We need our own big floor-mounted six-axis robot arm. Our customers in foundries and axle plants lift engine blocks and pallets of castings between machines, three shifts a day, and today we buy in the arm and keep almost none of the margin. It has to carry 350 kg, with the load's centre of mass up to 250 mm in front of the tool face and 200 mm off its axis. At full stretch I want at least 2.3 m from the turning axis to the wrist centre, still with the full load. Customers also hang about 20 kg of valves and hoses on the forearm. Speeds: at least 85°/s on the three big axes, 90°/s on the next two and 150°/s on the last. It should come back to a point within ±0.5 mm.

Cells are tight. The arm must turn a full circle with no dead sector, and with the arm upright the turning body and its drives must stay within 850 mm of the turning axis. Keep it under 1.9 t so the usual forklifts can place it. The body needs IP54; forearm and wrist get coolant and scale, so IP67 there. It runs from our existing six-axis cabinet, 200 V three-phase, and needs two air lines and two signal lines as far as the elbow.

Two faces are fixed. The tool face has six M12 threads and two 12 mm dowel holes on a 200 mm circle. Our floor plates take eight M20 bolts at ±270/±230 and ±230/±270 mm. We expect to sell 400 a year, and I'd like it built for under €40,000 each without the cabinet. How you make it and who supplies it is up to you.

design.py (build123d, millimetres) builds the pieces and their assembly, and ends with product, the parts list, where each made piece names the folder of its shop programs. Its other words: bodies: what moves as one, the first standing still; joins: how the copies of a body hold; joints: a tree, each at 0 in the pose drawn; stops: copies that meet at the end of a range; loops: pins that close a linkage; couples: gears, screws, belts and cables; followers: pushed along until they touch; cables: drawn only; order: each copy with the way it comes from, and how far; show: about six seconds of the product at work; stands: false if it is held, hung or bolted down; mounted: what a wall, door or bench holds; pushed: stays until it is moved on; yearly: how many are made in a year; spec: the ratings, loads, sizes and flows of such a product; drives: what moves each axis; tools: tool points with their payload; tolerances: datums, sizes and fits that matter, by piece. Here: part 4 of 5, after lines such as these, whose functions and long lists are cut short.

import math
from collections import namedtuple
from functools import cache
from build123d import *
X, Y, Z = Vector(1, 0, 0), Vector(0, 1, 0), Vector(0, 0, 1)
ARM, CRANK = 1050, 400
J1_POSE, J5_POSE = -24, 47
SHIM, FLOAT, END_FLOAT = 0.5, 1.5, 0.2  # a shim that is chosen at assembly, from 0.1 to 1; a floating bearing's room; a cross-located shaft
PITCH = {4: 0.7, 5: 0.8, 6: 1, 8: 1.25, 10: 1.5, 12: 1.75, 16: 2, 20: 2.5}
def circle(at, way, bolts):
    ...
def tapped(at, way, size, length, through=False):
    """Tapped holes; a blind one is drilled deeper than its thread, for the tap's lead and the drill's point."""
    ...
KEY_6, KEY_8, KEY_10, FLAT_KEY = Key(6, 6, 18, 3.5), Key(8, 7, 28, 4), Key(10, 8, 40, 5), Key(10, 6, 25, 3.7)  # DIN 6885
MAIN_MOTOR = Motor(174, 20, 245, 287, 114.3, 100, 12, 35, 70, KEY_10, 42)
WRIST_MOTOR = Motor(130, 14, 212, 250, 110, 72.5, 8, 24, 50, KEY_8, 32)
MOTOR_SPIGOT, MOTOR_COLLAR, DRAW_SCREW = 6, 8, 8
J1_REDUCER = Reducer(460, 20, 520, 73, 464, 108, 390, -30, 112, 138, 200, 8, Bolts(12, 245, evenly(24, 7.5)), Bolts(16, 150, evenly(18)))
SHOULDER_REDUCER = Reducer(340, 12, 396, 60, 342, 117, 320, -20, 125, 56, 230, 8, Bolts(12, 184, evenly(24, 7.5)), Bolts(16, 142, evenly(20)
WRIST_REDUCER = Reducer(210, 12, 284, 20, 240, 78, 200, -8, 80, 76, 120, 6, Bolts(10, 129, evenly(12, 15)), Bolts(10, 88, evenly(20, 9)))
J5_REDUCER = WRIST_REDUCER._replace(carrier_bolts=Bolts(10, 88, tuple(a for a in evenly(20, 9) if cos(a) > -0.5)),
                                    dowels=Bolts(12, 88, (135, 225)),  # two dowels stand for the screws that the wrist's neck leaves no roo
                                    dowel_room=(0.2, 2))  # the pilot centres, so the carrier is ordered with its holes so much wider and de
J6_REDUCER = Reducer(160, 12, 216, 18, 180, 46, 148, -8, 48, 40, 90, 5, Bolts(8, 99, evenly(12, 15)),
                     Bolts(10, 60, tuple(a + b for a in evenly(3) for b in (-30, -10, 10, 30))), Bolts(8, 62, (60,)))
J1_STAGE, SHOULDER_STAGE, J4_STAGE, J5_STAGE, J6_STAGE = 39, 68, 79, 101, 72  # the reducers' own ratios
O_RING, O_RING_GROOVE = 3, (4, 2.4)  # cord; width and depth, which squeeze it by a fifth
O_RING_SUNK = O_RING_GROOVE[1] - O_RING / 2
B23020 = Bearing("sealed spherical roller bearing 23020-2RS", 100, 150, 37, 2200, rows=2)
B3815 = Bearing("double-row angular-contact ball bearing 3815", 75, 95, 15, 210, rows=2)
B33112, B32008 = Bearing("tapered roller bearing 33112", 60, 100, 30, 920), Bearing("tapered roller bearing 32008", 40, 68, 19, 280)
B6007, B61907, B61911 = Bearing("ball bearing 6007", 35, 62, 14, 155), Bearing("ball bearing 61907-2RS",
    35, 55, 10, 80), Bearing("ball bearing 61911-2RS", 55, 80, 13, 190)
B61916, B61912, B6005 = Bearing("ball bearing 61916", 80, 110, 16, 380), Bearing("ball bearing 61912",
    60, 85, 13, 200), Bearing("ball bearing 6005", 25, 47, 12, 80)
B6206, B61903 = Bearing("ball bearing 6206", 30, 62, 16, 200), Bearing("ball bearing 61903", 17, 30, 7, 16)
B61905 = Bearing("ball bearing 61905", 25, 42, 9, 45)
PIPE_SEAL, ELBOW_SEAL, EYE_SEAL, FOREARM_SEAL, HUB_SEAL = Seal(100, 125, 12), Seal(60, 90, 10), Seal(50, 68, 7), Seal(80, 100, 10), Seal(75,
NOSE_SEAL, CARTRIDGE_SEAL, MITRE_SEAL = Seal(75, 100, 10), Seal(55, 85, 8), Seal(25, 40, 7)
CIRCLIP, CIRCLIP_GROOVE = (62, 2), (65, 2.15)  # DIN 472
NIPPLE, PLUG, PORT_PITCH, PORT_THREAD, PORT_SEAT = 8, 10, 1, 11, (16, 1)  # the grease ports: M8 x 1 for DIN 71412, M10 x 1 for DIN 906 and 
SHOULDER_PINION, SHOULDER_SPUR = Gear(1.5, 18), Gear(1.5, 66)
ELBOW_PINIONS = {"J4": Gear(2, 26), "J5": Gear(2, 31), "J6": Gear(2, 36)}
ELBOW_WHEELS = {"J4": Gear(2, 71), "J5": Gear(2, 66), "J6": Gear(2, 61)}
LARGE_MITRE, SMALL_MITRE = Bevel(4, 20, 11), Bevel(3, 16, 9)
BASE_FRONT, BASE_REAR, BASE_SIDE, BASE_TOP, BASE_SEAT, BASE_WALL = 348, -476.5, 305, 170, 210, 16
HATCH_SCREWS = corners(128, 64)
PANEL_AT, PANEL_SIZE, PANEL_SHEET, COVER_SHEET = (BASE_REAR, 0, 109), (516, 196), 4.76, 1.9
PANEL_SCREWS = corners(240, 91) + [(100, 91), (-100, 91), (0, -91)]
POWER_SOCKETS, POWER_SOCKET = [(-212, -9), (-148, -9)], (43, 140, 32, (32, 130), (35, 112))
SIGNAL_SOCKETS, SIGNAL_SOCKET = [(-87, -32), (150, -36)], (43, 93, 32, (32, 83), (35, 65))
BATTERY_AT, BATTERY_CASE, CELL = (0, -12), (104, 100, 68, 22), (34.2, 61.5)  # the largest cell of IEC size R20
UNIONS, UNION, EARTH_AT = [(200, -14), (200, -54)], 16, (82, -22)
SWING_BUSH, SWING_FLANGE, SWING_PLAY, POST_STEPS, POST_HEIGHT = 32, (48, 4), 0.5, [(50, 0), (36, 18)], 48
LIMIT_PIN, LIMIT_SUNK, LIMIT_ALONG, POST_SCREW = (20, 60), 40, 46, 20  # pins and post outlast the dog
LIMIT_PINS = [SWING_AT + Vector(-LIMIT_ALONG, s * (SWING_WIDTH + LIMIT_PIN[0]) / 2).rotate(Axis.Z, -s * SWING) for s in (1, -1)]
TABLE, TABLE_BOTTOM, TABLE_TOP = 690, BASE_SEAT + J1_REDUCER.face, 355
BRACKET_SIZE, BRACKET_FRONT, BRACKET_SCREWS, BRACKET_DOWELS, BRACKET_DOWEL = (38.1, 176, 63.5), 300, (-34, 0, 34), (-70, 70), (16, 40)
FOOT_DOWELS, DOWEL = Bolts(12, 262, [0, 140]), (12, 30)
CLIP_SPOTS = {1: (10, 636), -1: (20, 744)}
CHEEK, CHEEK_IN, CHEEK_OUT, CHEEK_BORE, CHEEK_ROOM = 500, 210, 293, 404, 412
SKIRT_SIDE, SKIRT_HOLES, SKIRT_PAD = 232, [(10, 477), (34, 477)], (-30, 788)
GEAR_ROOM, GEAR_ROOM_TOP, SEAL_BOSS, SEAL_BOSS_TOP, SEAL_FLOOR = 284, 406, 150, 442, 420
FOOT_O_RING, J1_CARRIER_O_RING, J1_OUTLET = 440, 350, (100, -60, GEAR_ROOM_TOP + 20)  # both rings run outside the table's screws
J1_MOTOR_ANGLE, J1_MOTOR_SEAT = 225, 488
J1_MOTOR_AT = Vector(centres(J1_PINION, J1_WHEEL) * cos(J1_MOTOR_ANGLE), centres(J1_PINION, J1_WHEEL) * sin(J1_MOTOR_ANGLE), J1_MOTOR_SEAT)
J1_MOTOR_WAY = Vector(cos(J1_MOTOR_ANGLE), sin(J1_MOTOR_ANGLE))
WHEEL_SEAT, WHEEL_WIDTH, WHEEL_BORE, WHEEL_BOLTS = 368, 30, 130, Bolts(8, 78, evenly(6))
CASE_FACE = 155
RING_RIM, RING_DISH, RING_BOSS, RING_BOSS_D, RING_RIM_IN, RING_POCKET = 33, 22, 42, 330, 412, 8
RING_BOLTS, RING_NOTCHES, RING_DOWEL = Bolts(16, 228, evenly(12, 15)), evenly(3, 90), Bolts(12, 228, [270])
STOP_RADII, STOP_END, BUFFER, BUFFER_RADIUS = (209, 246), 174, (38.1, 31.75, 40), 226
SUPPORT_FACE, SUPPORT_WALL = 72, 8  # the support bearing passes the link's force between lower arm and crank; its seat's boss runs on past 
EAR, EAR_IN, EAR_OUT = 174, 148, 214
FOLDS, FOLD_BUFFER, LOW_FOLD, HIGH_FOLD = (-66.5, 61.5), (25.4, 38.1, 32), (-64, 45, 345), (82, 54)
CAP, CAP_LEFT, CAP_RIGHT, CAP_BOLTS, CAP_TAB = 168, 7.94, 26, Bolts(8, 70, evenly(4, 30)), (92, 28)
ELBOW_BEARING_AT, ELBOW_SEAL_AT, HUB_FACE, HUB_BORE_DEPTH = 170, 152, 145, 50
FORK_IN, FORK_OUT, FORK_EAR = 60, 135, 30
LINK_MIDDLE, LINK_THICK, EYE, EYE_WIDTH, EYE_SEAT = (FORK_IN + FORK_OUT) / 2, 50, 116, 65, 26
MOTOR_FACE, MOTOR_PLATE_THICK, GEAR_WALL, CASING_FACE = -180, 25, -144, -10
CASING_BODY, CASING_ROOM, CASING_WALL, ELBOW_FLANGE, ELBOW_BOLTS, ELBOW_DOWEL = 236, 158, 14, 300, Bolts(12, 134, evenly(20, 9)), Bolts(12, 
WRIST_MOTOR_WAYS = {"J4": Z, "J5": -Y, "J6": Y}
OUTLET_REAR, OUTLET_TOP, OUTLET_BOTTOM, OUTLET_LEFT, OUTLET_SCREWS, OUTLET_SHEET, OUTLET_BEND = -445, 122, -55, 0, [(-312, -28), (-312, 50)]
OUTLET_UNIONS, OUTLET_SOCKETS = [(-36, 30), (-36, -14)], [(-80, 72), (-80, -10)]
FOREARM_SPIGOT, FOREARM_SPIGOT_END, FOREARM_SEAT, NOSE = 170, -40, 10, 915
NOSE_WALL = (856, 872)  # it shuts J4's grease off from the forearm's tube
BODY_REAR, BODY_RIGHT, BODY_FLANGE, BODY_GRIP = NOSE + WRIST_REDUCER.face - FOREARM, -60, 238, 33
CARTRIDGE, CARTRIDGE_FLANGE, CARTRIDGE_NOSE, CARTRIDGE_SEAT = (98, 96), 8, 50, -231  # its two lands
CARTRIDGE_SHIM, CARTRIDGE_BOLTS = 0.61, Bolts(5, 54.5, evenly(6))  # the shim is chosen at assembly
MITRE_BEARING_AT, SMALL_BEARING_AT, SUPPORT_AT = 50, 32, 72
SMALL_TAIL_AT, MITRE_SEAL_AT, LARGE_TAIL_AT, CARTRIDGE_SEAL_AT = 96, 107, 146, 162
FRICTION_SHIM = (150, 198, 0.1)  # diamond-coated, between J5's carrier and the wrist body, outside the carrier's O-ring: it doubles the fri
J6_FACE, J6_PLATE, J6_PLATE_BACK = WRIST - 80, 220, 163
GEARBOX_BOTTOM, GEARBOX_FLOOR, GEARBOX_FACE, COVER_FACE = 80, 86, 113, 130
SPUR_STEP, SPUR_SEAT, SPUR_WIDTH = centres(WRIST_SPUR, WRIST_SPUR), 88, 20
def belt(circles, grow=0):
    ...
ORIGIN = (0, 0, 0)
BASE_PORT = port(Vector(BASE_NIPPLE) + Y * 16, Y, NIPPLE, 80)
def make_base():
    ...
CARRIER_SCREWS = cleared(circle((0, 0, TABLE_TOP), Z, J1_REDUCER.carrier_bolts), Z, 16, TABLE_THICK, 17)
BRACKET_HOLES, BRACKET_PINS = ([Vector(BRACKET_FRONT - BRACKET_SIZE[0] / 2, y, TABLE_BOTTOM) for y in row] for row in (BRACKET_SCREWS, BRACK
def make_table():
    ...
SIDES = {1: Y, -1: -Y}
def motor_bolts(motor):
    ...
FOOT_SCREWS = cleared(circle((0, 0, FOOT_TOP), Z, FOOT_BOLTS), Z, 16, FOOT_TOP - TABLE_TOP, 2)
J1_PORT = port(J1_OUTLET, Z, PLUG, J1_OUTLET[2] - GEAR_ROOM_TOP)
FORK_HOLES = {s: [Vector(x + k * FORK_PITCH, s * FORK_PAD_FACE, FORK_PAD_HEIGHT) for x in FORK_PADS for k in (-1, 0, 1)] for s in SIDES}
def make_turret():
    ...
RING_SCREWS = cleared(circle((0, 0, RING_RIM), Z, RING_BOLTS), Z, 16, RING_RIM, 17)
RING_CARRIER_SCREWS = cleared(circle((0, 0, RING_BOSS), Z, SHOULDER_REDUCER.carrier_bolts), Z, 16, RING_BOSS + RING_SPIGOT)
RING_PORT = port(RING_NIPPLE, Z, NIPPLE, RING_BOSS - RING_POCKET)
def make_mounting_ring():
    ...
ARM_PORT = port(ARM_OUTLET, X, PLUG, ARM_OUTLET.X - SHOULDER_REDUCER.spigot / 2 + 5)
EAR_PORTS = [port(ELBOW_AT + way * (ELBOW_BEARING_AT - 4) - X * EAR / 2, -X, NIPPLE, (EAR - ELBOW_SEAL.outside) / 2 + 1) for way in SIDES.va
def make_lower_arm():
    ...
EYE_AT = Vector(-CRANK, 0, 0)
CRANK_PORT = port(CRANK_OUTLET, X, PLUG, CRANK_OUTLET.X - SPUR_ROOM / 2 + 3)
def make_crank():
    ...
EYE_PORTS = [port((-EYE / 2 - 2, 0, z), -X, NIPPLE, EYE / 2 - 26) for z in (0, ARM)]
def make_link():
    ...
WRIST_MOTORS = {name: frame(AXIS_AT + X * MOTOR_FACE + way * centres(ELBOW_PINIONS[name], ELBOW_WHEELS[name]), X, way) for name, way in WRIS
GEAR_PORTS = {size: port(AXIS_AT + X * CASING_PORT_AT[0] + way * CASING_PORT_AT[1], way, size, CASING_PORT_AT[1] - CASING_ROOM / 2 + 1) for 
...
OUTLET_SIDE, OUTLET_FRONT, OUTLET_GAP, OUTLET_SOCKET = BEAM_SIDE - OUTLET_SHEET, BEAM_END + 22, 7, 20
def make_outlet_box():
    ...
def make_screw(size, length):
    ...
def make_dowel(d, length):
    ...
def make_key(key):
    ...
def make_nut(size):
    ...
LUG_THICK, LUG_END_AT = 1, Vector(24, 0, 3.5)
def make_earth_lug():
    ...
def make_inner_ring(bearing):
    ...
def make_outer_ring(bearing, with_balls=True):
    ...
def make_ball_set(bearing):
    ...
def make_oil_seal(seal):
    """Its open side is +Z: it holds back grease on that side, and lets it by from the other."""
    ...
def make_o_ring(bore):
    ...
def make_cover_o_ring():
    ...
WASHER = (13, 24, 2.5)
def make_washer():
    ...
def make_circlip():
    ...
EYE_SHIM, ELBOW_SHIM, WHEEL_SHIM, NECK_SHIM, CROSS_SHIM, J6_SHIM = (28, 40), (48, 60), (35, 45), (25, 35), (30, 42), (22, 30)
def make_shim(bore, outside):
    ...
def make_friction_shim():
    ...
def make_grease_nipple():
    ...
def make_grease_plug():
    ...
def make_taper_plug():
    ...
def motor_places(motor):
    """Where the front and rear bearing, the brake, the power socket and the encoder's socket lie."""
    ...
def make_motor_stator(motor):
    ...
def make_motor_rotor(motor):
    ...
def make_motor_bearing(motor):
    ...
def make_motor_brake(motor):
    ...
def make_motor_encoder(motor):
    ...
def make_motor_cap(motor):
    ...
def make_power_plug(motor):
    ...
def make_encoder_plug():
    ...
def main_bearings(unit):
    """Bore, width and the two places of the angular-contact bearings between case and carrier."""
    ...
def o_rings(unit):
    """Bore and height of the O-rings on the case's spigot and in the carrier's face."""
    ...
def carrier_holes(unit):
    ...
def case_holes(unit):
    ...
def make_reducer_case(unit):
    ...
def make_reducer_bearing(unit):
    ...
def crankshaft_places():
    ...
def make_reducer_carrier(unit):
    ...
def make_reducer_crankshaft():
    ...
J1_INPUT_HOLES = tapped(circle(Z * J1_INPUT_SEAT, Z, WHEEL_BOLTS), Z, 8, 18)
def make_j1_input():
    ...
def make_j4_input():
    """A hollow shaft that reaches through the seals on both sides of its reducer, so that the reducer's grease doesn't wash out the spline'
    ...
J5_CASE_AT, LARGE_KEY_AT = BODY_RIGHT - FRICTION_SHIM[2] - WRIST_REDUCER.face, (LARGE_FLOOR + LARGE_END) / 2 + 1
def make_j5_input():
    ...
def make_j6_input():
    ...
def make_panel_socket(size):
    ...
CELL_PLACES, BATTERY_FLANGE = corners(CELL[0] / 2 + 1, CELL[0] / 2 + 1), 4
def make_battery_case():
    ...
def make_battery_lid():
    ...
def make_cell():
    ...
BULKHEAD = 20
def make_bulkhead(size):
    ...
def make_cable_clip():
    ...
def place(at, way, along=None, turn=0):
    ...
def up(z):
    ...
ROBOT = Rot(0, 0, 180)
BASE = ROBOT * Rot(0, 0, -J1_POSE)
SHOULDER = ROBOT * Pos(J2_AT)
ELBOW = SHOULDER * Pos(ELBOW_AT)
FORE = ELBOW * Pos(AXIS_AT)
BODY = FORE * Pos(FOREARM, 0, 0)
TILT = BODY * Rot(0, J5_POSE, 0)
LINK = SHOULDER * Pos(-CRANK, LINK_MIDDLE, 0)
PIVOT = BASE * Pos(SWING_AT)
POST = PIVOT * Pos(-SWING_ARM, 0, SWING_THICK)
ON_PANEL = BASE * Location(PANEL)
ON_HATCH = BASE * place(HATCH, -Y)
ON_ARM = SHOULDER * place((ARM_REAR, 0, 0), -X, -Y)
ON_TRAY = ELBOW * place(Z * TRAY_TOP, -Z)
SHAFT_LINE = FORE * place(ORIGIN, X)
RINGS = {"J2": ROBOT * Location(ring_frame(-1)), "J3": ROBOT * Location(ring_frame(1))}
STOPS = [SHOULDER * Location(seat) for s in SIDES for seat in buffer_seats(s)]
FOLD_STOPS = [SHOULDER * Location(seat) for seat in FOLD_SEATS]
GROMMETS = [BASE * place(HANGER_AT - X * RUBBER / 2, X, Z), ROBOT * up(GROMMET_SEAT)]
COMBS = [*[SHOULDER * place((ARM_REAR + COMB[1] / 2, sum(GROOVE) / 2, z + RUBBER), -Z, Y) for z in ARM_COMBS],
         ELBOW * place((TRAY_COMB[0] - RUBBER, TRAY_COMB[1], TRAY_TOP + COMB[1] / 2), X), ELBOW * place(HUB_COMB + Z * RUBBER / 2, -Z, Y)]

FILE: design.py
ON_EARTH = ON_PANEL * place(EARTH_AT, -Z, Y)
EARS = [ELBOW * place(ORIGIN, way) for way in (Y, -Y)]
EYES = [LINK * place(Z * z, way) for z in (0, ARM) for way in (Y, -Y)]
PINS = [SHOULDER * place(EYE_AT + Y * (FORK_OUT + FORK_EAR), Y), ELBOW * place(EYE_AT + Y * (FORK_IN - FORK_EAR), -Y)]

UNITS = {"J1": J1_REDUCER, "J2": SHOULDER_REDUCER, "J3": SHOULDER_REDUCER, "J4": WRIST_REDUCER, "J5": J5_REDUCER, "J6": J6_REDUCER}

CASES = {"J1": BASE * up(BASE_SEAT), **{j: ring * up(CASE_FACE - CHEEK_OUT) for j, ring in RINGS.items()},
         "J4": SHAFT_LINE * up(NOSE), "J5": TILT * place(Y * J5_CASE_AT, Y), "J6": TILT * place(X * J6_FACE, X)}
CARRIERS = {**CASES, "J1": ROBOT * up(BASE_SEAT), "J5": BODY * place(Y * J5_CASE_AT, Y)}
CRANKSHAFTS = [CASES[j] * place(at, Z, at.normalized(), 180 / SHOULDER_SPUR.teeth) for j in RINGS for at in crankshaft_places()]
ON_FLANGE = CARRIERS["J6"] * up(J6_REDUCER.face)
ON_DRUM = CASES["J5"] * Rot(180, 0, 0)

MOTORS = {j: MAIN_MOTOR if j < "J4" else WRIST_MOTOR for j in UNITS}
MOTOR_SEATS = {"J1": ROBOT * place(J1_MOTOR_AT, -Z, J1_MOTOR_WAY), **{j: ring * place(Z * RING_BOSS, -Z, Y) for j, ring in RINGS.items()},
               **{j: ELBOW * Location(plane) for j, plane in WRIST_MOTORS.items()}}
STATORS = {j: MOTOR_SEATS[j] * Rot(0, 0, turn) for j, turn in {"J1": 180, "J2": -90, "J3": -90, "J4": 135, "J5": 45, "J6": 135}.items()}
MAIN_AXES, WRIST_AXES = list(UNITS)[:3], list(UNITS)[3:]
ENCODER_PLUGS = {j: STATORS[j] * place((0, -42, motor_places(MOTORS[j])[4]), -Y) for j in UNITS}

# Each gear is turned so that its teeth stand in its mate's gaps.
ELBOW_GEARS = {j: ELBOW_WHEELS[j].teeth / ELBOW_PINIONS[j].teeth for j in WRIST_AXES}
PINION_TURNS = {j: 180 - 180 / ELBOW_PINIONS[j].teeth + Y.get_signed_angle(way, X) * ELBOW_GEARS[j] for j, way in WRIST_MOTOR_WAYS.items()}
ROTORS = {j: at * Rot(0, 0, PINION_TURNS.get(j, 0)) for j, at in MOTOR_SEATS.items()}
CENTRE = ROBOT * Rot(0, 0, J1_MOTOR_ANGLE)
HALF_TOOTH = 180 / SMALL_MITRE.teeth
SPUR_TURN = HALF_TOOTH - J5_POSE
SPURS = [TILT * place(X * k * SPUR_STEP, Y, turn=SPUR_TURN * (-1) ** k) for k in range(3)]
NECK_LINE = BODY * place(ORIGIN, -X)
J5_MITRE = BODY * place(ORIGIN, -Y, turn=180 / LARGE_MITRE.teeth)
J6_MITRE = TILT * place(THIRD_AT, X, turn=HALF_TOOTH - SPUR_TURN)
J5_INPUT = J5_MITRE * place(Z * -J5_CASE_AT, -Z)
J6_INPUT = J6_MITRE * up(J6_FACE - THIRD_AT.X)
CROSS_SHAFTS = SPURS[0], SPURS[2]
ON_CARTRIDGE = BODY * place(ORIGIN, X)
SPLINE_ENDS = {j: [SHAFT_LINE * place(Z * z, way) for z, way in zip(shaft_tips(j), (Z, -Z))] for j in WRIST_AXES}

# Bearings, each with its places. The elbow's and the eyes' stand back to back, and shims set their preload.
BEARINGS = {
    "Support bearing": (B23020, [SHOULDER * place(Y * (SUPPORT_FACE - B23020.width), Y)]),
    "Elbow bearing": (B33112, [ear * up(ELBOW_BEARING_AT) for ear in EARS]),
    "Eye bearing": (B32008, [eye * up(EYE_BEARING_AT) for eye in EYES]),
    "Rear wheel bearing": (B6007, [SHAFT_LINE * up(GEAR_WALL - B6007.width)]),
    "J5 wheel bearing": (B61907, [SHAFT_LINE * up(elbow_wheel_shape("J5")[0][0][1])]),
    "J4 wheel bearing": (B61911, [SHAFT_LINE * up(elbow_wheel_shape("J4")[0][0][1])]),
    "Front wheel bearing": (B61916, [SHAFT_LINE * up(FOREARM_SPIGOT_END)]),
    "Cartridge bearing": (B61912, [NECK_LINE * up(MITRE_BEARING_AT)]),
    "Cartridge tail bearing": (B61911, [NECK_LINE * up(LARGE_TAIL_AT)]),
    "Mitre bearing": (B6005, [NECK_LINE * up(SMALL_BEARING_AT)]),
    "Mitre tail bearing": (B61905, [NECK_LINE * up(SMALL_TAIL_AT)]),
    "Cross bearing": (B6206, [shaft * up(MITRE_BEARING_AT) for shaft in CROSS_SHAFTS]),
    "Spur bearing": (B61903, [spur * up(GEARBOX_FACE) for spur in SPURS] + [SPURS[1] * up(GEARBOX_FLOOR - B61903.width)]),
    "Hub bearing": (B3815, [BODY * place(Y * SUPPORT_AT, Y)]),
}


def inner_rings(name):
    return [at * make_inner_ring(BEARINGS[name][0]) for at in BEARINGS[name][1]]


def outer_rings(name, with_balls=True):
    return [at * make_outer_ring(BEARINGS[name][0], with_balls) for at in BEARINGS[name][1]]


def on(base, holes, lift=0):
    """Where the screws of a set of holes bear."""
    return [base * place(at + Vector(holes.way) * (lift - holes.sunk), holes.way) for at in holes.at]


def on_plate(base, places, lift):
    return [base * Pos(u, v, lift) for u, v, *_ in places]


def motor_screws(j):
    motor = MOTORS[j]
    return [STATORS[j] * place(at, -Z) for at in circle(Z * -motor.flange, Z, motor_bolts(motor))]


def draw_screw(j):
    return ROTORS[j] * up(PINIONS.get(j, PINIONS["Shoulder"]).screw_seat)


CLIPS = [ROBOT * place((x, s * SKIRT_SIDE, z), SIDES[s], X * -s) for s, (x, z) in CLIP_SPOTS.items()]
# The forearm's screws are tightened to 55 kN, which their washers spread to 180 MPa on the aluminium
WASHERS = [FORE * place(at, X) for at in circle(X * FOREARM_SEAT, X, ELBOW_BOLTS)]

# Socket cap screws of class 12.9, all set with thread-locking adhesive: size, length and places.
SCREWS = {
    "J1 case screw": (12, 90, on(CASES["J1"], case_holes(J1_REDUCER))),
    "Table screw": (16, 40, on(ROBOT, CARRIER_SCREWS)),
    "Bracket screw": (12, 80, on(ROBOT, BRACKET_CUTS[0])),
    "Dog screw": (12, 35, on(ROBOT, DOG_CUTS[0])),
    "Wheel screw": (8, 35, on(CENTRE * up(WHEEL_SEAT), WHEEL_SCREWS)),
    "Foot screw": (16, 65, on(ROBOT, FOOT_SCREWS)),
    "Pad screw": (12, 16, [ROBOT * place(at, Y) for at in FORK_HOLES[1]]),
    "Buffer screw": (6, 20, [at for stop in STOPS for at in on(stop, buffer_screw(BUFFER))]),
    "Fold buffer screw": (6, 20, [at for stop in FOLD_STOPS for at in on(stop, buffer_screw(FOLD_BUFFER))]),
    "Shoulder case screw": (12, 80, [at for j in RINGS for at in on(CASES[j], case_holes(SHOULDER_REDUCER))]),
    "Ring screw": (16, 40, [at for ring in RINGS.values() for at in on(ring, RING_SCREWS)]),
    "Shoulder carrier screw": (16, 80, [at for ring in RINGS.values() for at in on(ring, RING_CARRIER_SCREWS)]),
    "Main motor screw": (12, 40, [at for j in MAIN_AXES for at in motor_screws(j)]),
    "Wrist motor screw": (8, 25, [at for j in WRIST_AXES for at in motor_screws(j)]),
    "Short draw screw": (8, 25, [draw_screw(j) for j in ("J1", *WRIST_AXES)]),
    "Long draw screw": (8, 160, [draw_screw(j) for j in RINGS]),
    "Elbow pin screw": (16, 90, [ear * up(ELBOW_SCREW_SEAT) for ear in EARS]),
    "Left cap screw": (6, 20, on_plate(EARS[0], LEFT_CAP_HOLES, EAR_OUT + CAP_LEFT)),
    "Right cap screw": (8, 30, on(EARS[1] * up(EAR_OUT), RIGHT_CAP_SCREWS)),
    "Link pin screw": (6, 20, [at for pin in PINS for at in on(pin, LINK_PIN_SCREWS)]),
    "Sleeve screw": (12, 30, [pin * place(Z * SLEEVE_SCREW_SEAT, -Z) for pin in PINS]),
    "Forearm screw": (12, 40, [at * up(WASHER[2]) for at in WASHERS]),
    "J4 case screw": (10, 40, on(CASES["J4"], case_holes(WRIST_REDUCER))),
    "J4 carrier screw": (10, 50, [BODY * place(at, X) for at in circle(X * (BODY_REAR + BODY_GRIP), X, WRIST_REDUCER.carrier_bolts)]),
    "Cartridge screw": (5, 16, on(ON_CARTRIDGE, CARTRIDGE_SCREWS)),
    "J5 carrier screw": (10, 50, on(BODY, J5_SCREWS)),
    "Drum screw": (10, 50, on(ON_DRUM, DRUM_SCREWS)),
    "Gear cover screw": (6, 20, on(TILT, GEAR_COVER_SCREWS)),
    "J6 case screw": (8, 30, on(CASES["J6"], case_holes(J6_REDUCER))),
    "Flange screw": (10, 30, on(ON_FLANGE, FLANGE_SCREWS)),
    "Panel screw": (6, 16, on_plate(ON_PANEL, PANEL_SCREWS, PANEL_SHEET)),
    "Earth screw": (6, 16, on_plate(ON_PANEL, [EARTH_AT], PANEL_SHEET)),
    "Pivot screw": (16, 50, [PIVOT * up(SWING_TOP)]),
    "Post screw": (POST_SCREW, 65, [POST * up(POST_HEIGHT)]),
    "Socket screw": (4, 10, on_plate(ON_PANEL, SOCKET_SCREWS, PANEL_SHEET + 4)),
    "Battery screw": (4, 30, on_plate(ON_PANEL, BATTERY_SCREWS, PANEL_SHEET + BATTERY_FLANGE + BATTERY_CASE[3])),
    "Hatch screw": (6, 12, on_plate(ON_HATCH, HATCH_SCREWS, COVER_SHEET)),
    "Arm cover screw": (6, 12, on_plate(ON_ARM, ARM_COVER_PLATE.holes, COVER_SHEET)),
    "Tray screw": (6, 12, on_plate(ON_TRAY, TRAY_PLATE.holes, COVER_SHEET)),
    "Outlet screw": (6, 12, [ELBOW * place((x, OUTLET_SIDE, z), -Y) for x, z in OUTLET_SCREWS]),
    "Clip screw": (8, 12, [clip * up(3) for clip in CLIPS]),
}


def screws(name):
    size, length, places = SCREWS[name]
    return [at * make_screw(size, length) for at in places]


DOWELS = ([ROBOT * place(at, Z) for at in circle(Z * TABLE_TOP, Z, FOOT_DOWELS)] + [ring * Pos(circle(ORIGIN, Z, RING_DOWEL)[0]) for ring in RINGS.values()]
          + [FORE * place(at, X) for at in circle(X * CASING_FACE, X, ELBOW_DOWEL)] + [BODY * place(at, Y) for at in J5_DOWELS])
# Each reducer and the elbow's gears are filled at one port and flushed through another on their far side; the wrist has plugs only, and takes a nipple for that.
# The bearings of elbow and link have a nipple each. The elbow's old grease leaves under the loosened caps; the link's seals have their lips outward,
# so that its old grease lifts them at under 1 bar, 170 N on a seal, and dirt presses them shut.
NIPPLES = [at for base, ports in ((BASE, BASE_PORT), *[(ring, RING_PORT) for ring in RINGS.values()], (ELBOW, GEAR_PORTS[NIPPLE]),
                                  *[(SHOULDER, ear) for ear in EAR_PORTS], *[(LINK, eye) for eye in EYE_PORTS]) for at in on(base, ports[0])]
PLUGS = [at for base, ports in ((ON_DRUM, DRUM_COVER_CUTS[-1:]), (TILT, GEAR_COVER_CUTS[-1:]), (ON_FLANGE, FLANGE_PORT)) for at in on(base, ports[0])]
TAPER_PLUGS = [at for base, ports in ((ROBOT, J1_PORT), (SHOULDER, ARM_PORT), (SHOULDER, CRANK_PORT), (ELBOW, GEAR_PORTS[PLUG]), (FORE, FOREARM_PORT), (BODY, J4_PORT))
               for at in on(base, ports[0], 1)]
UNION_PLACES = [(ON_PANEL * Pos(*at, PANEL_SHEET), PANEL_SHEET)
                for at in UNIONS] + [(ELBOW * place((OUTLET_REAR, *at), -X), OUTLET_SHEET) for at in OUTLET_UNIONS]
OUTLET_PLACES = [(ELBOW * place((OUTLET_REAR, *at), -X), OUTLET_SHEET) for at in OUTLET_SOCKETS]
ON_BATTERY = ON_PANEL * Pos(*BATTERY_AT, PANEL_SHEET)


def seal_behind(line, seal, front):
    """A seal whose open side lies at front, and looks down the line's Z."""
    return line * place(Z * (front + seal.width), -Z) * make_oil_seal(seal)


def o_ring_copies(axes, which):
    return [CASES[j] * up(o_rings(UNITS[j])[which][1]) * make_o_ring(o_rings(UNITS[j])[which][0]) for j in axes]


def reducer_bearings(*axes):
    return [CASES[j] * up(z) * make_reducer_bearing(UNITS[j]) for j in axes for z in main_bearings(UNITS[j])[2]]


def motor_bearings(axes):
    return [STATORS[j] * up(z) * make_motor_bearing(MOTORS[j]) for j in axes for z in motor_places(MOTORS[j])[:2]]


if __name__ == "__main__":
    assembly = Compound(children=[
        BASE * make_base(),  # Base-1
        BASE * make_cable_pipe(),  # Cable pipe-1
        ON_PANEL * make_connector_panel(),  # Connector panel-1
        ON_HATCH * make_base_hatch(),  # Base hatch-1
        PIVOT * make_stop_lever(),  # Stop lever-1
        PIVOT * make_swing_bush(),  # Swing bush-1
        POST * make_stop_post(),  # Stop post-1
        *[BASE * Pos(at) * up(-LIMIT_SUNK) * make_dowel(*LIMIT_PIN) for at in LIMIT_PINS],  # Limit pin
        ON_EARTH * make_earth_lug(),  # Earth lug-1
        ON_EARTH * up(LUG_THICK) * make_nut(6),  # Earth nut-1
        *[ON_PANEL * Pos(*at, PANEL_SHEET) * make_panel_socket(POWER_SOCKET) for at in POWER_SOCKETS],  # Robot socket
        *[ON_PANEL * Pos(*at, PANEL_SHEET) * make_panel_socket(SIGNAL_SOCKET) for at in SIGNAL_SOCKETS],  # User socket
        ON_BATTERY * make_battery_case(),  # Battery case-1
        ON_BATTERY * make_battery_lid(),  # Battery lid-1
        *[ON_BATTERY * Pos(*at, BATTERY_FLANGE - CELL[1]) * make_cell() for at in CELL_PLACES],  # Cell
        *[at * make_bulkhead(UNION) for at, _ in UNION_PLACES],  # Air union
        *[at * up(-sheet - UNION / 2) * make_nut(UNION) for at, sheet in UNION_PLACES],  # Union nut
        *[at * make_bulkhead(OUTLET_SOCKET) for at, _ in OUTLET_PLACES],  # Outlet socket
        *[at * up(-sheet - OUTLET_SOCKET / 2) * make_nut(OUTLET_SOCKET) for at, sheet in OUTLET_PLACES],  # Socket nut
        CASES["J1"] * make_reducer_case(J1_REDUCER),  # J1 reducer case-1
        CARRIERS["J1"] * make_reducer_carrier(J1_REDUCER),  # J1 reducer carrier-1
        CENTRE * up(BASE_SEAT) * make_j1_input(),  # J1 reducer input-1
        *reducer_bearings("J1"),  # J1 reducer bearing
        CENTRE * up(WHEEL_SEAT) * make_centre_wheel(),  # Centre wheel-1
        ROBOT * make_table(),  # Table-1
        ROBOT * make_dog_bracket(),  # Dog bracket-1
        *[ROBOT * Pos(at) * up(-BRACKET_DOWEL[1] / 2) * make_dowel(*BRACKET_DOWEL) for at in BRACKET_PINS],  # Bracket dowel
        ROBOT * make_stop_dog(),  # Stop dog-1
        ROBOT * make_turret(),  # Turret-1
        seal_behind(ROBOT, PIPE_SEAL, SEAL_FLOOR),  # Pipe seal-1
        ROBOT * make_harness_collar(),  # Harness collar-1
        *[at * make_pipe_grommet() for at in GROMMETS],  # Pipe grommet
        *[at * make_harness_comb() for at in COMBS],  # Harness comb
        *[at * make_buffer() for at in STOPS],  # Buffer
        *[at * make_fold_buffer() for at in FOLD_STOPS],  # Fold buffer
        *[clip * make_cable_clip() for clip in CLIPS],  # Cable clip
        *[ring * make_mounting_ring() for ring in RINGS.values()],  # Mounting ring
        *[CASES[j] * make_reducer_case(SHOULDER_REDUCER) for j in RINGS],  # Shoulder reducer case
        *[CARRIERS[j] * make_reducer_carrier(SHOULDER_REDUCER) for j in RINGS],  # Shoulder reducer carrier
        *[at * make_reducer_crankshaft() for at in CRANKSHAFTS],  # Shoulder reducer crankshaft
        *reducer_bearings(*RINGS),  # Shoulder reducer bearing
        *[STATORS[j] * make_motor_stator(MAIN_MOTOR) for j in MAIN_AXES],  # Main motor stator
        *[ROTORS[j] * make_motor_rotor(MAIN_MOTOR) for j in MAIN_AXES],  # Main motor rotor
        *motor_bearings(MAIN_AXES),  # Main motor bearing
        *[STATORS[j] * make_motor_brake(MAIN_MOTOR) for j in MAIN_AXES],  # Main motor brake
        *[STATORS[j] * make_motor_encoder(MAIN_MOTOR) for j in MAIN_AXES],  # Main motor encoder
        *[STATORS[j] * make_motor_cap(MAIN_MOTOR) for j in MAIN_AXES],  # Main motor cap
        *[STATORS[j] * make_power_plug(MAIN_MOTOR) for j in MAIN_AXES],  # Main power plug
        *[STATORS[j] * make_motor_stator(WRIST_MOTOR) for j in WRIST_AXES],  # Wrist motor stator
        *[ROTORS[j] * make_motor_rotor(WRIST_MOTOR) for j in WRIST_AXES],  # Wrist motor rotor
        *motor_bearings(WRIST_AXES),  # Wrist motor bearing
        *[STATORS[j] * make_motor_brake(WRIST_MOTOR) for j in WRIST_AXES],  # Wrist motor brake
        *[STATORS[j] * make_motor_encoder(WRIST_MOTOR) for j in WRIST_AXES],  # Wrist motor encoder
        *[STATORS[j] * make_motor_cap(WRIST_MOTOR) for j in WRIST_AXES],  # Wrist motor cap
        *[STATORS[j] * make_power_plug(WRIST_MOTOR) for j in WRIST_AXES],  # Wrist power plug
        *[at * make_encoder_plug() for at in ENCODER_PLUGS.values()],  # Encoder plug
        ROTORS["J1"] * make_pinion("J1"),  # J1 pinion-1
        *[ROTORS[j] * make_pinion("Shoulder") for j in RINGS],  # Shoulder pinion
        ROTORS["J4"] * make_pinion("J4"),  # J4 pinion-1
        ROTORS["J5"] * make_pinion("J5"),  # J5 pinion-1
        ROTORS["J6"] * make_pinion("J6"),  # J6 pinion-1
        SHOULDER * make_lower_arm(),  # Lower arm-1
        ON_ARM * make_arm_cover(),  # Arm cover-1
        SHOULDER * make_crank(),  # Crank-1
        LINK * make_link(),  # Link-1
        *[pin * make_link_pin() for pin in PINS],  # Link pin
        *[pin * make_link_sleeve() for pin in PINS],  # Link sleeve
        *[pin * up(LINK_PIN_END - SHIM) * make_shim(*EYE_SHIM) for pin in PINS],  # Eye shim
        *[eye * up(EYE_WIDTH / 2 - EYE_SEAL.width) * make_oil_seal(EYE_SEAL) for eye in EYES],  # Eye seal
        *[ear * make_elbow_pin() for ear in EARS],  # Elbow pin
        *[ear * up(ELBOW_PIN_FOOT - SHIM) * make_shim(*ELBOW_SHIM) for ear in EARS],  # Elbow shim
        *[ear * up(ELBOW_SEAL_AT) * make_oil_seal(ELBOW_SEAL) for ear in EARS],  # Elbow seal
        EARS[0] * up(EAR_OUT) * make_left_elbow_cap(),  # Left elbow cap-1
        EARS[1] * up(EAR_OUT) * make_right_elbow_cap(),  # Right elbow cap-1
        ELBOW * make_elbow_casing(),  # Elbow casing-1
        ELBOW * make_outlet_box(),  # Outlet box-1
        ON_TRAY * make_cable_tray(),  # Cable tray-1
        SHAFT_LINE * make_elbow_wheel("J4"),  # J4 wheel-1
        SHAFT_LINE * make_elbow_wheel("J5"),  # J5 wheel-1
        SHAFT_LINE * make_elbow_wheel("J6"),  # J6 wheel-1
        *[at * make_shim(*WHEEL_SHIM) for at in (SHAFT_LINE * up(GEAR_WALL), J5_MITRE * up(LARGE_END))],  # Wheel shim
        SHAFT_LINE * make_drive_shaft("J4"),  # Outer shaft-1
        SHAFT_LINE * make_drive_shaft("J5"),  # Middle shaft-1
        SHAFT_LINE * make_drive_shaft("J6"),  # Inner shaft-1
        *[at * make_spline_end("J4") for at in SPLINE_ENDS["J4"]],  # Outer spline end
        *[at * make_spline_end("J5") for at in SPLINE_ENDS["J5"]],  # Middle spline end

        *[at * make_spline_end("J6") for at in SPLINE_ENDS["J6"]],  # Inner spline end
        SHAFT_LINE * up(NOSE / 2 + 60) * make_shaft_bush(),  # Shaft bush-1
        J5_MITRE * Pos(LARGE_BORE / 2 - FLAT_KEY.sunk, 0, LARGE_KEY_AT) * make_key(FLAT_KEY),  # Mitre key-1
        *[spur * Pos(SPUR_SHAFT / 2 - KEY_6.sunk, 0, SPUR_KEY_AT) * make_key(KEY_6) for spur in SPURS],  # Spur key
        FORE * make_forearm(),  # Forearm-1
        *[at * make_washer() for at in WASHERS],  # Forearm washer
        seal_behind(SHAFT_LINE, FOREARM_SEAL, FOREARM_BEARING_AT + 2),  # Forearm seal-1
        SHAFT_LINE * up(NOSE_WALL[1] - NOSE_SEAL.width) * make_oil_seal(NOSE_SEAL),  # Nose seal-1
        CASES["J4"] * make_reducer_case(WRIST_REDUCER),  # J4 reducer case-1
        CARRIERS["J4"] * make_reducer_carrier(WRIST_REDUCER),  # J4 reducer carrier-1
        CASES["J4"] * make_j4_input(),  # J4 reducer input-1
        *reducer_bearings("J4"),  # J4 reducer bearing
        BODY * make_wrist_body(),  # Wrist body-1
        ON_CARTRIDGE * make_bevel_cartridge(),  # Bevel cartridge-1
        ON_CARTRIDGE * up(CARTRIDGE_SEAT - CARTRIDGE_SHIM) * make_cartridge_shim(),  # Cartridge shim-1
        seal_behind(NECK_LINE, CARTRIDGE_SEAL, CARTRIDGE_SEAL_AT),  # Cartridge seal-1
        NECK_LINE * make_outer_neck_mitre(),  # Outer neck mitre-1
        seal_behind(NECK_LINE, MITRE_SEAL, MITRE_SEAL_AT),  # Mitre seal-1
        NECK_LINE * make_inner_neck_mitre(),  # Inner neck mitre-1
        NECK_LINE * up(SMALL_BEARING_AT - SHIM) * make_shim(*NECK_SHIM),  # Neck shim-1
        J5_MITRE * make_large_mitre(),  # Large mitre-1
        J6_MITRE * make_small_mitre(),  # Small mitre-1
        J6_MITRE * up(SMALL_END) * make_shim(*J6_SHIM),  # J6 shim-1
        *[shaft * make_mitre_shaft() for shaft in CROSS_SHAFTS],  # Mitre shaft
        *[shaft * up(MITRE_BEARING_AT - SHIM) * make_shim(*CROSS_SHIM) for shaft in CROSS_SHAFTS],  # Cross shim
        *[shaft * up(MITRE_BEARING_AT + B6206.width) * make_circlip() for shaft in CROSS_SHAFTS],  # Circlip
        SPURS[1] * make_idler_shaft(),  # Idler shaft-1
        *[spur * make_wrist_spur() for spur in SPURS],  # Wrist spur
        CASES["J5"] * make_reducer_case(J5_REDUCER),  # J5 reducer case-1
        CARRIERS["J5"] * make_reducer_carrier(J5_REDUCER),  # J5 reducer carrier-1
        CARRIERS["J5"] * up(J5_REDUCER.face) * make_friction_shim(),  # Friction shim-1
        J5_INPUT * make_j5_input(),  # J5 reducer input-1
        *reducer_bearings("J5"),  # J5 reducer bearing
        TILT * make_tilting_housing(),  # Tilting housing-1
        BODY * place(Y * (SUPPORT_AT - HUB_SEAL.width - 1), Y) * make_oil_seal(HUB_SEAL),  # Hub seal-1
        seal_behind(ON_CARTRIDGE, HUB_SEAL, CARTRIDGE_BACK),  # Hub seal-2
        ON_DRUM * make_drum_cover(),  # Drum cover-1
        TILT * make_gear_cover(),  # Gear cover-1
        CASES["J6"] * make_reducer_case(J6_REDUCER),  # J6 reducer case-1
        CARRIERS["J6"] * make_reducer_carrier(J6_REDUCER),  # J6 reducer carrier-1
        J6_INPUT * make_j6_input(),  # J6 reducer input-1
        *reducer_bearings("J6"),  # J6 reducer bearing
        ON_FLANGE * make_tool_flange(),  # Tool flange-1
        ON_FLANGE * Pos(circle(ORIGIN, Z, J6_REDUCER.dowels)[0]) * up(-FLANGE_DOWEL[1] / 2) * make_dowel(*FLANGE_DOWEL),  # Flange dowel-1
        *[at * up(-DOWEL[1] / 2) * make_dowel(*DOWEL) for at in DOWELS],  # Dowel
        *[TILT * place((x, GEARBOX_FACE - SMALL_DOWEL[1] / 2, z), Y) * make_dowel(*SMALL_DOWEL) for x, z in COVER_DOWELS],  # Cover dowel
        *[at * make_grease_nipple() for at in NIPPLES],  # Grease nipple
        *[at * make_grease_plug() for at in PLUGS],  # Grease plug
        *[at * make_taper_plug() for at in TAPER_PLUGS],  # Taper plug
        *o_ring_copies(["J1"], 0),  # J1 case O-ring
        *o_ring_copies(["J1"], 1),  # J1 carrier O-ring
        *o_ring_copies(RINGS, 0),  # Shoulder case O-ring
        *o_ring_copies(RINGS, 1),  # Shoulder carrier O-ring
        *o_ring_copies(["J4", "J5"], 0),  # Wrist case O-ring
        *o_ring_copies(["J4", "J5"], 1),  # Wrist carrier O-ring
        *o_ring_copies(["J6"], 0),  # J6 case O-ring
        *o_ring_copies(["J6"], 1),  # J6 carrier O-ring
        *[ROTORS[j] * up(O_RING_SUNK) * make_o_ring(round(MAIN_MOTOR.spigot)) for j in MAIN_AXES],  # Main motor O-ring
        *[ROTORS[j] * up(O_RING_SUNK) * make_o_ring(WRIST_MOTOR.spigot) for j in WRIST_AXES],  # Wrist motor O-ring
        ROBOT * up(TABLE_TOP - O_RING_SUNK) * make_o_ring(FOOT_O_RING),  # Foot O-ring-1
        SHAFT_LINE * up(CASING_FACE - O_RING_SUNK) * make_o_ring(FOREARM_SPIGOT),  # Forearm O-ring-1
        TILT * place(Y * (GEARBOX_FACE + O_RING_SUNK), -Y) * make_cover_o_ring(),  # Cover O-ring-1
        *inner_rings("Support bearing"),  # Support bearing inner
        *outer_rings("Support bearing"),  # Support bearing outer
        *inner_rings("Elbow bearing"),  # Elbow bearing inner
        *outer_rings("Elbow bearing"),  # Elbow bearing outer
        *inner_rings("Eye bearing"),  # Eye bearing inner
        *outer_rings("Eye bearing"),  # Eye bearing outer
        *inner_rings("Rear wheel bearing"),  # Rear wheel bearing inner
        *outer_rings("Rear wheel bearing"),  # Rear wheel bearing outer
        *inner_rings("J5 wheel bearing"),  # J5 wheel bearing inner
        *outer_rings("J5 wheel bearing"),  # J5 wheel bearing outer
        *inner_rings("J4 wheel bearing"),  # J4 wheel bearing inner
        *outer_rings("J4 wheel bearing"),  # J4 wheel bearing outer
        *inner_rings("Front wheel bearing"),  # Front wheel bearing inner
        *outer_rings("Front wheel bearing"),  # Front wheel bearing outer
        *inner_rings("Cartridge bearing"),  # Cartridge bearing inner
        *outer_rings("Cartridge bearing"),  # Cartridge bearing outer
        *inner_rings("Cartridge tail bearing"),  # Cartridge tail bearing inner
        *outer_rings("Cartridge tail bearing"),  # Cartridge tail bearing outer
        *inner_rings("Mitre tail bearing"),  # Mitre tail bearing inner
        *outer_rings("Mitre tail bearing"),  # Mitre tail bearing outer
        *inner_rings("Mitre bearing"),  # Mitre bearing inner
        *outer_rings("Mitre bearing", with_balls=False),  # Mitre bearing outer
        *inner_rings("Cross bearing"),  # Cross bearing inner
        *outer_rings("Cross bearing"),  # Cross bearing outer
        *inner_rings("Spur bearing"),  # Spur bearing inner
        *outer_rings("Spur bearing"),  # Spur bearing outer
        *inner_rings("Hub bearing"),  # Hub bearing inner
        *outer_rings("Hub bearing"),  # Hub bearing outer
        *[at * make_ball_set(B6005) for at in BEARINGS["Mitre bearing"][1]],  # Mitre bearing balls
        *screws("J1 case screw"),  # J1 case screw
        *screws("Table screw"),  # Table screw
        *screws("Bracket screw"),  # Bracket screw
        *screws("Dog screw"),  # Dog screw
        *screws("Wheel screw"),  # Wheel screw
        *screws("Foot screw"),  # Foot screw
        *screws("Pad screw"),  # Pad screw
        *screws("Buffer screw"),  # Buffer screw
        *screws("Fold buffer screw"),  # Fold buffer screw
        *screws("Shoulder case screw"),  # Shoulder case screw
        *screws("Ring screw"),  # Ring screw
        *screws("Shoulder carrier screw"),  # Shoulder carrier screw
        *screws("Main motor screw"),  # Main motor screw
        *screws("Wrist motor screw"),  # Wrist motor screw
        *screws("Short draw screw"),  # Short draw screw
        *screws("Long draw screw"),  # Long draw screw
        *screws("Elbow pin screw"),  # Elbow pin screw
        *screws("Left cap screw"),  # Left cap screw
        *screws("Right cap screw"),  # Right cap screw
        *screws("Link pin screw"),  # Link pin screw
        *screws("Sleeve screw"),  # Sleeve screw
        *screws("Forearm screw"),  # Forearm screw
        *screws("J4 case screw"),  # J4 case screw
        *screws("J4 carrier screw"),  # J4 carrier screw
        *screws("Cartridge screw"),  # Cartridge screw
        *screws("J5 carrier screw"),  # J5 carrier screw
        *screws("Drum screw"),  # Drum screw
        *screws("Gear cover screw"),  # Gear cover screw
        *screws("J6 case screw"),  # J6 case screw
        *screws("Flange screw"),  # Flange screw
        *screws("Panel screw"),  # Panel screw
        *screws("Earth screw"),  # Earth screw
        *screws("Pivot screw"),  # Pivot screw
        *screws("Post screw"),  # Post screw
        *screws("Socket screw"),  # Socket screw
        *screws("Battery screw"),  # Battery screw
        *screws("Hatch screw"),  # Hatch screw
        *screws("Arm cover screw"),  # Arm cover screw
        *screws("Tray screw"),  # Tray screw
        *screws("Outlet screw"),  # Outlet screw
        *screws("Clip screw"),  # Clip screw
    ])


# ================================================================ product
YELLOW, GREY, DARK, RED, BLACK = "#f5d400 paint", "#4a4e52 paint", "#35363e paint", "#c8102e plastic", "#1c1c1e paint"
IRON, GEAR_STEEL, SHAFT_STEEL, SHEET, LIGHT = "ductile iron", "case-hardening steel 16MnCr5", "alloy steel 42CrMo4", "mild steel S235", "aluminium A356"
WELDABLE = "structural steel S355"
MADE = {
    "Base": ("cast iron", GREY), "Table": (IRON, YELLOW), "Turret": (IRON, YELLOW), "Mounting ring": (IRON, YELLOW),
    "Lower arm": (IRON, YELLOW), "Crank": (IRON, YELLOW), "Link": (IRON, YELLOW),
    "Elbow casing": (IRON, YELLOW), "Forearm": (LIGHT, YELLOW), "Wrist body": (IRON, YELLOW), "Tilting housing": (IRON, YELLOW),
    "Drum cover": (IRON, YELLOW), "Gear cover": (LIGHT, YELLOW),
    "Connector panel": (SHEET, GREY), "Base hatch": (SHEET, GREY), "Arm cover": (SHEET, YELLOW), "Cable tray": (SHEET, DARK),
    "Outlet box": (SHEET, YELLOW), "Stop dog": (WELDABLE, YELLOW),
    "Dog bracket": (WELDABLE, YELLOW), "Left elbow cap": (SHEET, DARK), "Right elbow cap": ("aluminium 6061-T6", DARK),
    "Cable pipe": ("steel C45", "steel"), "Bevel cartridge": ("steel C45", "steel"), "Cartridge shim": (SHEET, "steel"),
    "Tool flange": ("steel C45", "blackened steel"),
    **{name: (SHAFT_STEEL, "steel") for name in ("Elbow pin", "Idler shaft")},
    **{name: (WELDABLE, "steel") for name in ("Outer shaft", "Middle shaft", "Inner shaft")},
    **{name: (GEAR_STEEL, "steel") for name in ("Centre wheel", "J1 pinion", "Shoulder pinion", "J4 pinion", "J5 pinion", "J6 pinion",
                                                "J4 wheel", "J5 wheel", "J6 wheel", "Large mitre", "Small mitre", "Mitre shaft", "Wrist spur",
                                                "Outer neck mitre", "Inner neck mitre", "Outer spline end", "Middle spline end", "Inner spline end")},
    **{name: (SHAFT_STEEL, "blackened steel") for name in ("Stop lever", "Stop post", "Swing bush", "Link pin", "Link sleeve")},
    **{name: ("rubber NBR", "black rubber") for name in ("Pipe grommet", "Harness comb")},
    "Buffer": ("aluminium 5052-H32", "aluminium"), "Harness collar": ("aluminium 6061-T6", "aluminium"), "Shaft bush": ("sintered bronze", "bronze"),
    "Fold buffer": ("aluminium 5052-H32", "aluminium"),
}


def bought(name, finish, grams=None, threads=None, material="steel"):
    return {"bought": name, "finish": finish, "material": material, **({"grams": grams} if grams else {}), **({"threads": threads} if threads else {})}


def female(holes):
    return [{"male": False, "d": holes.thread, "pitch": holes.pitch, "from": list(at), "to": list(at - holes.way * holes.tap)} for at in holes.at]


def male(size, length, pitch=None):
    return [{"male": True, "d": size, "pitch": pitch or PITCH[size], "from": [0, 0, 0], "to": [0, 0, -length]}]


def motor_parts(kind, motor, name, kilograms):
    shaft_end = female(tapped([Z * motor.shaft_length], Z, DRAW_SCREW, 24))
    parts = {"stator": (BLACK, None), "rotor": ("steel", shaft_end), "bearing": ("steel", None),
             "brake": ("zinc steel", None), "encoder": ("green plastic", None), "cap": (RED, None)}
    return {f"{kind} motor {part}": bought(name, finish, 1000 * kg, threads) for (part, (finish, threads)), kg in zip(parts.items(), kilograms)}


def reducer_parts(kind, unit, name, colour, kilograms, inlet="input", inlet_threads=None):
    parts = {"case": (colour, None), "carrier": ("steel", female(carrier_holes(unit))), "bearing": ("steel", None), inlet: ("steel", inlet_threads)}
    return {f"{kind} reducer {part}": bought(name, finish, 1000 * kg, threads) for (part, (finish, threads)), kg in zip(parts.items(), kilograms)}


def seal(size):
    return bought(f"radial oil seal {size.bore} x {size.outside} x {size.width}", "black rubber", material="rubber NBR")


def shim(size):
    return bought(f"shim ring DIN 988 {size[0]} x {size[1]} x {SHIM}", "steel")


BOUGHT = {
    **motor_parts("Main", MAIN_MOTOR, "AC servo motor 200 V 5.5 kW, 40 N m, 115 N m peak, 4000 rpm, with 90 V brake and absolute encoder",
                  (21, 8.5, 0.3, 4, 0.3, 0.4)),
    **motor_parts("Wrist", WRIST_MOTOR, "AC servo motor 200 V 2.7 kW, 12 N m, 46 N m peak, 4000 rpm, with 90 V brake and absolute encoder",
                  (9, 3.2, 0.1, 1.8, 0.3, 0.3)),
    **reducer_parts("J1", J1_REDUCER, f"hollow cycloidal reducer, size 500C, {J1_STAGE}:1",
                    "#212226 paint", (58, 84, 4, 10), inlet_threads=female(J1_INPUT_HOLES)),
    **reducer_parts("Shoulder", SHOULDER_REDUCER, f"cycloidal reducer, size 700N, {SHOULDER_STAGE}:1 from its spur gears",
                    YELLOW, (42, 48, 3, 2), "crankshaft"),
    **reducer_parts("J4", WRIST_REDUCER, f"hollow cycloidal reducer, size 200C, {J4_STAGE}:1", "#212226 paint", (11, 16, 0.8, 1.3)),
    **reducer_parts("J5", J5_REDUCER, f"cycloidal reducer, size 200N, {J5_STAGE}:1", "#212226 paint", (11, 16, 0.8, 2)),
    **reducer_parts("J6", J6_REDUCER, f"cycloidal reducer, size 100N, {J6_STAGE}:1", "#212226 paint", (4.5, 6, 0.3, 0.5)),
    **{f"{name} {ring}": bought(f"{b.name} {b.bore} x {b.outside} x {b.width}", "steel", b.grams * share) for name, (b, _) in BEARINGS.items()
       for ring, share in (("inner", 0.35), ("outer", 0.4 if b is B6005 else 0.65))},
    "Mitre bearing balls": bought(f"{B6005.name} {B6005.bore} x {B6005.outside} x {B6005.width}", "steel"),
    **{name: {"bought": f"ISO4762 M{size}x{length}", "finish": "blackened steel"} for name, (size, length, _) in SCREWS.items()},
    **{f"{kind} {where} O-ring": {"bought": f"ORING {o_rings(unit)[k][0]}x{O_RING}"}
        for kind, unit in (("J1", J1_REDUCER), ("Shoulder", SHOULDER_REDUCER), ("Wrist", WRIST_REDUCER), ("J6", J6_REDUCER))
        for k, where in enumerate(("case", "carrier"))},
    **{f"{name} O-ring": {"bought": f"ORING {bore:.0f}x{O_RING}"}
       for name, bore in (("Main motor", MAIN_MOTOR.spigot), ("Wrist motor", WRIST_MOTOR.spigot), ("Foot", FOOT_O_RING), ("Forearm", FOREARM_SPIGOT))},
    "Cover O-ring": bought(f"O-ring {belt(COVER_SEAL).length / math.pi - O_RING:.0f} x {O_RING}, drawn as it lies in its groove",
                           "black rubber", material="rubber NBR"),
    "Eye shim": shim(EYE_SHIM), "Elbow shim": shim(ELBOW_SHIM), "Wheel shim": shim(WHEEL_SHIM),
    "Neck shim": shim(NECK_SHIM), "Cross shim": shim(CROSS_SHIM), "J6 shim": shim(J6_SHIM),
    "Friction shim": bought("diamond-coated steel friction shim {} x {} x {}, friction at least 0.3, cut to order with its holes".format(*FRICTION_SHIM), "steel"),
    "Pipe seal": seal(PIPE_SEAL), "Eye seal": seal(EYE_SEAL), "Elbow seal": seal(ELBOW_SEAL), "Forearm seal": seal(FOREARM_SEAL), "Hub seal": seal(HUB_SEAL),
    "Nose seal": seal(NOSE_SEAL), "Cartridge seal": seal(CARTRIDGE_SEAL), "Mitre seal": seal(MITRE_SEAL),
    **{name: {"bought": "ISO2338 {}x{}".format(*size)}
       for name, size in (("Dowel", DOWEL), ("Cover dowel", SMALL_DOWEL), ("Flange dowel", FLANGE_DOWEL))},
    **{name: bought("hardened dowel pin ISO 8734 {} x {}".format(*size), "steel") for name, size in (("Bracket dowel", BRACKET_DOWEL), ("Limit pin", LIMIT_PIN))},
    "Forearm washer": {"bought": "ISO7089 M12"},
    "Circlip": {**bought("internal circlip DIN 472 {} x {}".format(*CIRCLIP), "blackened steel", material="spring steel"), "flexible": True},
    "Mitre key": bought("parallel key DIN 6885 {} x {} x {}".format(*FLAT_KEY), "steel"),
    "Spur key": bought("parallel key DIN 6885 {} x {} x {}".format(*KEY_6), "steel"),
    "Grease nipple": bought("grease nipple DIN 71412 M8x1, taper thread", "zinc steel", threads=male(NIPPLE, 8, PORT_PITCH)),
    "Grease plug": bought("screw plug ISO 9974 M10x1, with captive sealing ring", "blackened steel", threads=male(PLUG, 8, PORT_PITCH)),
    "Taper plug": bought("socket pipe plug DIN 906 M10x1, taper thread", "blackened steel", threads=male(PLUG, 8, PORT_PITCH)),
    "Earth lug": bought("ring cable lug DIN 46234 6-10", "zinc steel", material="copper"), "Earth nut": {"bought": "ISO4032 M6"},
    "Robot socket": bought("keyed modular panel socket, size 24B, 630 V, 10 poles of 70 A (140 A for 3 s) and 12 of 10 A", "#8a8d90 paint", 450, material="aluminium"),
    "User socket": bought("keyed rectangular panel socket, size 10B, 42 poles, 250 V 10 A", "#8a8d90 paint", 200, material="aluminium"),
    "Battery case": bought("panel battery holder for four D cells, 6 V, with 1 A fuse", "black plastic", 150, material="ABS"),
    "Battery lid": bought("lid of the panel battery holder, with its seal", "black plastic", 60, material="ABS"),
    "Cell": bought("alkaline cell LR20 1.5 V", "steel", 140),
    "Air union": bought("bulkhead air union M16x1.5, 10 bar", "brass", threads=male(UNION, BULKHEAD, 1.5), material="brass"),
    "Union nut": {"bought": f"ISO4035 M{UNION}x1.5"},
    "Outlet socket": bought("keyed round panel socket M20x1.5, 24 V 2 A", "zinc steel", threads=male(OUTLET_SOCKET, BULKHEAD, 1.5)),
    "Socket nut": {"bought": f"ISO4035 M{OUTLET_SOCKET}x1.5"},
    "Main power plug": bought("keyed angle plug M40, 6 poles, 630 V 75 A (150 A for 3 s)", BLACK, 220, material="aluminium"),
    "Wrist power plug": bought("keyed angle plug M23, 6 poles, 630 V 30 A (60 A for 3 s)", BLACK, 120, material="aluminium"),
    "Encoder plug": bought("keyed plug, 10 poles, 30 V 3 A", "black plastic", 30, material="PA6"),
    "Cable clip": bought("cable clip 26 mm", "black plastic", 15, material="PA6"),
}


def copies(name, *numbers):
    return [f"{name}-{n}" for n in numbers or (1,)]


def set_of(name, part=0, parts=1):
    """The screws of that name, or one of their equal parts."""
    count = len(SCREWS[name][2]) // parts
    return copies(name, *range(part * count + 1, (part + 1) * count + 1))


def sets(*names):
    return [copy for name in names for copy in set_of(name)]


def ones(*names):
    return [f"{name}-1" for name in names]


def motor_copy(j, part):
    return f"{'Main' if j in MAIN_AXES else 'Wrist'} motor {part}-{(int(j[1]) - 1) % 3 + 1}"


def motor_bearing_copies(j):
    k = (int(j[1]) - 1) % 3
    return copies(motor_copy(j, "bearing")[:-2], 2 * k + 1, 2 * k + 2)


def motor_fixed(j):
    return [motor_copy(j, part) for part in ("stator", "brake", "encoder", "cap")]


def motor_fixings(j):
    return set_of("Main motor screw" if j in MAIN_AXES else "Wrist motor screw", (int(j[1]) - 1) % 3, 3)


def motor_plugs(j):
    return [motor_copy(j, "stator").replace("motor stator", "power plug"), f"Encoder plug-{j[1]}"]


PINION_COPIES = {"J1": ("J1 pinion-1", "Short draw screw-1"), "J2": ("Shoulder pinion-1", "Long draw screw-1"),
                 "J3": ("Shoulder pinion-2", "Long draw screw-2"),
                 **{j: (f"{j} pinion-1", f"Short draw screw-{k + 2}") for k, j in enumerate(WRIST_AXES)}}


def rings(name, number=1):
    return [f"{name} inner-{number}", f"{name} outer-{number}"] + [f"{name} balls-{number}"] * (name == "Mitre bearing")


def case_side(kind, k=0):
    return copies(f"{kind} reducer case", k + 1) + copies(f"{kind} reducer bearing", 2 * k + 1, 2 * k + 2)


def pairs(*names, numbers=(1, 2)):
    return [copy for name in names for copy in copies(name, *numbers)]


BODIES = {
    "base": ones("Base"),
    "stop lever": ones("Stop lever", "Stop post", "Post screw"),
    "turret": [*ones("J1 reducer carrier", "J1 carrier O-ring", "Table", "Dog bracket", "Stop dog", "Turret", "Pipe seal", "Foot O-ring", "Harness collar"),
               *pairs("Mounting ring", "Shoulder reducer carrier", "Shoulder carrier O-ring", "Cable clip", "Bracket dowel"),
               *pairs("Dowel", "Buffer", numbers=(1, 2, 3, 4)), *copies("Grease nipple", 2, 3), "Taper plug-1", "Pipe grommet-2", *copies("Main motor O-ring", 1, 2, 3),
               *[c for j in MAIN_AXES for c in motor_fixed(j) + motor_bearing_copies(j) + motor_plugs(j)],
               *sets("Table screw", "Bracket screw", "Dog screw", "Foot screw", "Pad screw", "Buffer screw", "Ring screw", "Shoulder carrier screw",
                     "Main motor screw", "Clip screw")],
    "lower arm": [*ones("Lower arm", "Arm cover", "Left elbow cap", "Right elbow cap", "Support bearing outer", "Shoulder case O-ring"), *case_side("Shoulder"),
                  *pairs("Elbow bearing outer", "Elbow seal", "Harness comb", "Fold buffer"), *copies("Grease nipple", 5, 6), "Taper plug-2",
                  *set_of("Shoulder case screw", 0, 2), *sets("Left cap screw", "Right cap screw", "Arm cover screw", "Fold buffer screw")],
    "crank": [*ones("Crank", "Support bearing inner", "Link pin", "Link sleeve", "Eye shim", "Sleeve screw"), *pairs("Eye bearing inner"), *case_side("Shoulder", 1),
              "Shoulder case O-ring-2", "Taper plug-3", *set_of("Shoulder case screw", 1, 2), *set_of("Link pin screw", 0, 2)],
    "link": ["Link-1", *pairs("Eye bearing outer", "Eye seal", numbers=(1, 2, 3, 4)), *copies("Grease nipple", 7, 8)],
    "forearm": [*ones("Elbow casing", "Forearm", "Outlet box", "Cable tray", "Forearm seal", "Nose seal", "Forearm O-ring", "Rear wheel bearing outer",
                      "Front wheel bearing outer", "Wrist case O-ring"), *case_side("J4"), "Dowel-5", "Grease nipple-4",
                *pairs("Link pin", "Link sleeve", "Eye shim", "Sleeve screw", numbers=[2]), *copies("Wrist motor O-ring", 1, 2, 3),
                *pairs("Elbow pin", "Elbow shim", "Elbow bearing inner", "Outlet socket", "Socket nut"), *copies("Taper plug", 4, 5),
                *pairs("Eye bearing inner", "Air union", "Union nut", "Harness comb", numbers=(3, 4)), *copies("Forearm washer", *range(1, len(WASHERS) + 1)),
                *[c for j in WRIST_AXES for c in motor_fixed(j) + motor_plugs(j)], *copies("Wrist motor bearing", 1, 2, 4), *set_of("Link pin screw", 1, 2),
                *sets("Wrist motor screw", "Elbow pin screw", "Forearm screw", "J4 case screw", "Tray screw", "Outlet screw")],
    "wrist": [*ones("Wrist body", "Bevel cartridge", "Cartridge shim", "Cartridge seal", "Cartridge bearing outer", "Cartridge tail bearing outer",
                    "J4 reducer carrier", "J5 reducer carrier", "Cross bearing outer", "Circlip", "Hub bearing inner", "Friction shim"),
              "Hub seal-2", "Taper plug-6", *copies("Dowel", 6, 7), *pairs("Wrist carrier O-ring"), *sets("J4 carrier screw", "J5 carrier screw", "Cartridge screw")],
    "hand": [*ones("Tilting housing", "Drum cover", "Gear cover", "Cover O-ring", "Hub seal", "Hub bearing outer", "J6 case O-ring"), *case_side("J5"), *case_side("J6"),
             *pairs("Cross bearing outer", "Circlip", "Wrist case O-ring", numbers=[2]), *copies("Spur bearing outer", 1, 2, 3, 4), *pairs("Cover dowel"),
             *copies("Grease plug", 1, 2, 3, 4), *sets("Drum screw", "Gear cover screw", "J6 case screw")],
    "flange": [*ones("Tool flange", "J6 reducer carrier", "J6 carrier O-ring", "Flange dowel"), "Grease plug-5", *sets("Flange screw")],
    **{f"{j} rotor": [motor_copy(j, "rotor"), *PINION_COPIES[j]] for j in UNITS},
    "centre gear": ones("Centre wheel", "J1 reducer input") + sets("Wheel screw"),
    **{f"crankshaft {k}": copies("Shoulder reducer crankshaft", k) for k in range(1, 7)},
    "outer shaft": ones("Outer shaft", "J4 wheel", "J4 reducer input", "J4 wheel bearing outer", "Front wheel bearing inner") + pairs("Outer spline end"),
    "middle shaft": ones("Middle shaft", "J5 wheel", "Outer neck mitre", "Mitre seal", "J5 wheel bearing outer", "J4 wheel bearing inner", "Cartridge bearing inner",
                         "Cartridge tail bearing inner", "Mitre bearing outer", "Mitre tail bearing outer") + pairs("Middle spline end"),
    "inner shaft": ones("Inner shaft", "Shaft bush", "J6 wheel", "Wheel shim", "Inner neck mitre", "Neck shim", "Rear wheel bearing inner", "J5 wheel bearing inner",
                        "Mitre bearing inner", "Mitre tail bearing inner") + pairs("Inner spline end"),
    "J5 input": ones("J5 reducer input", "Large mitre", "Mitre key") + ["Wheel shim-2"],
    "J6 input": ones("J6 reducer input", "Small mitre", "J6 shim"),
    "first cross shaft": ones("Mitre shaft", "Cross shim", "Wrist spur", "Cross bearing inner", "Spur bearing inner", "Spur key"),
    "idler": ["Idler shaft-1", "Wrist spur-2", "Spur key-2"] + copies("Spur bearing inner", 2, 4),
    "second cross shaft": ["Mitre shaft-2", "Cross shim-2", "Wrist spur-3", "Spur key-3", "Cross bearing inner-2", "Spur bearing inner-3"],
    "mitre balls": ["Mitre bearing balls-1"],
    "J5 motor balls": ["Wrist motor bearing-3"],
    "J6 motor front balls": ["Wrist motor bearing-5"],
    "J6 motor rear balls": ["Wrist motor bearing-6"],
}


def point(at, local=ORIGIN):
    return [round(v, 3) for v in (at * Pos(Vector(local))).position]


def toward(at, local=Z):
    return [round(v, 6) for v in (at * Pos(Vector(local))).position - at.position]


def hinge(name, parent, child, at, way=Z, span=None):
    return {"name": name, "type": "hinge", "on": parent, "moves": child, "at": point(at), "axis": toward(at, way), **({"range": span} if span else {})}


def couple(follows, drive, ratio, *between, **more):
    return {"follows": follows, "drive": drive, "ratio": ratio, "between": list(between), **more}
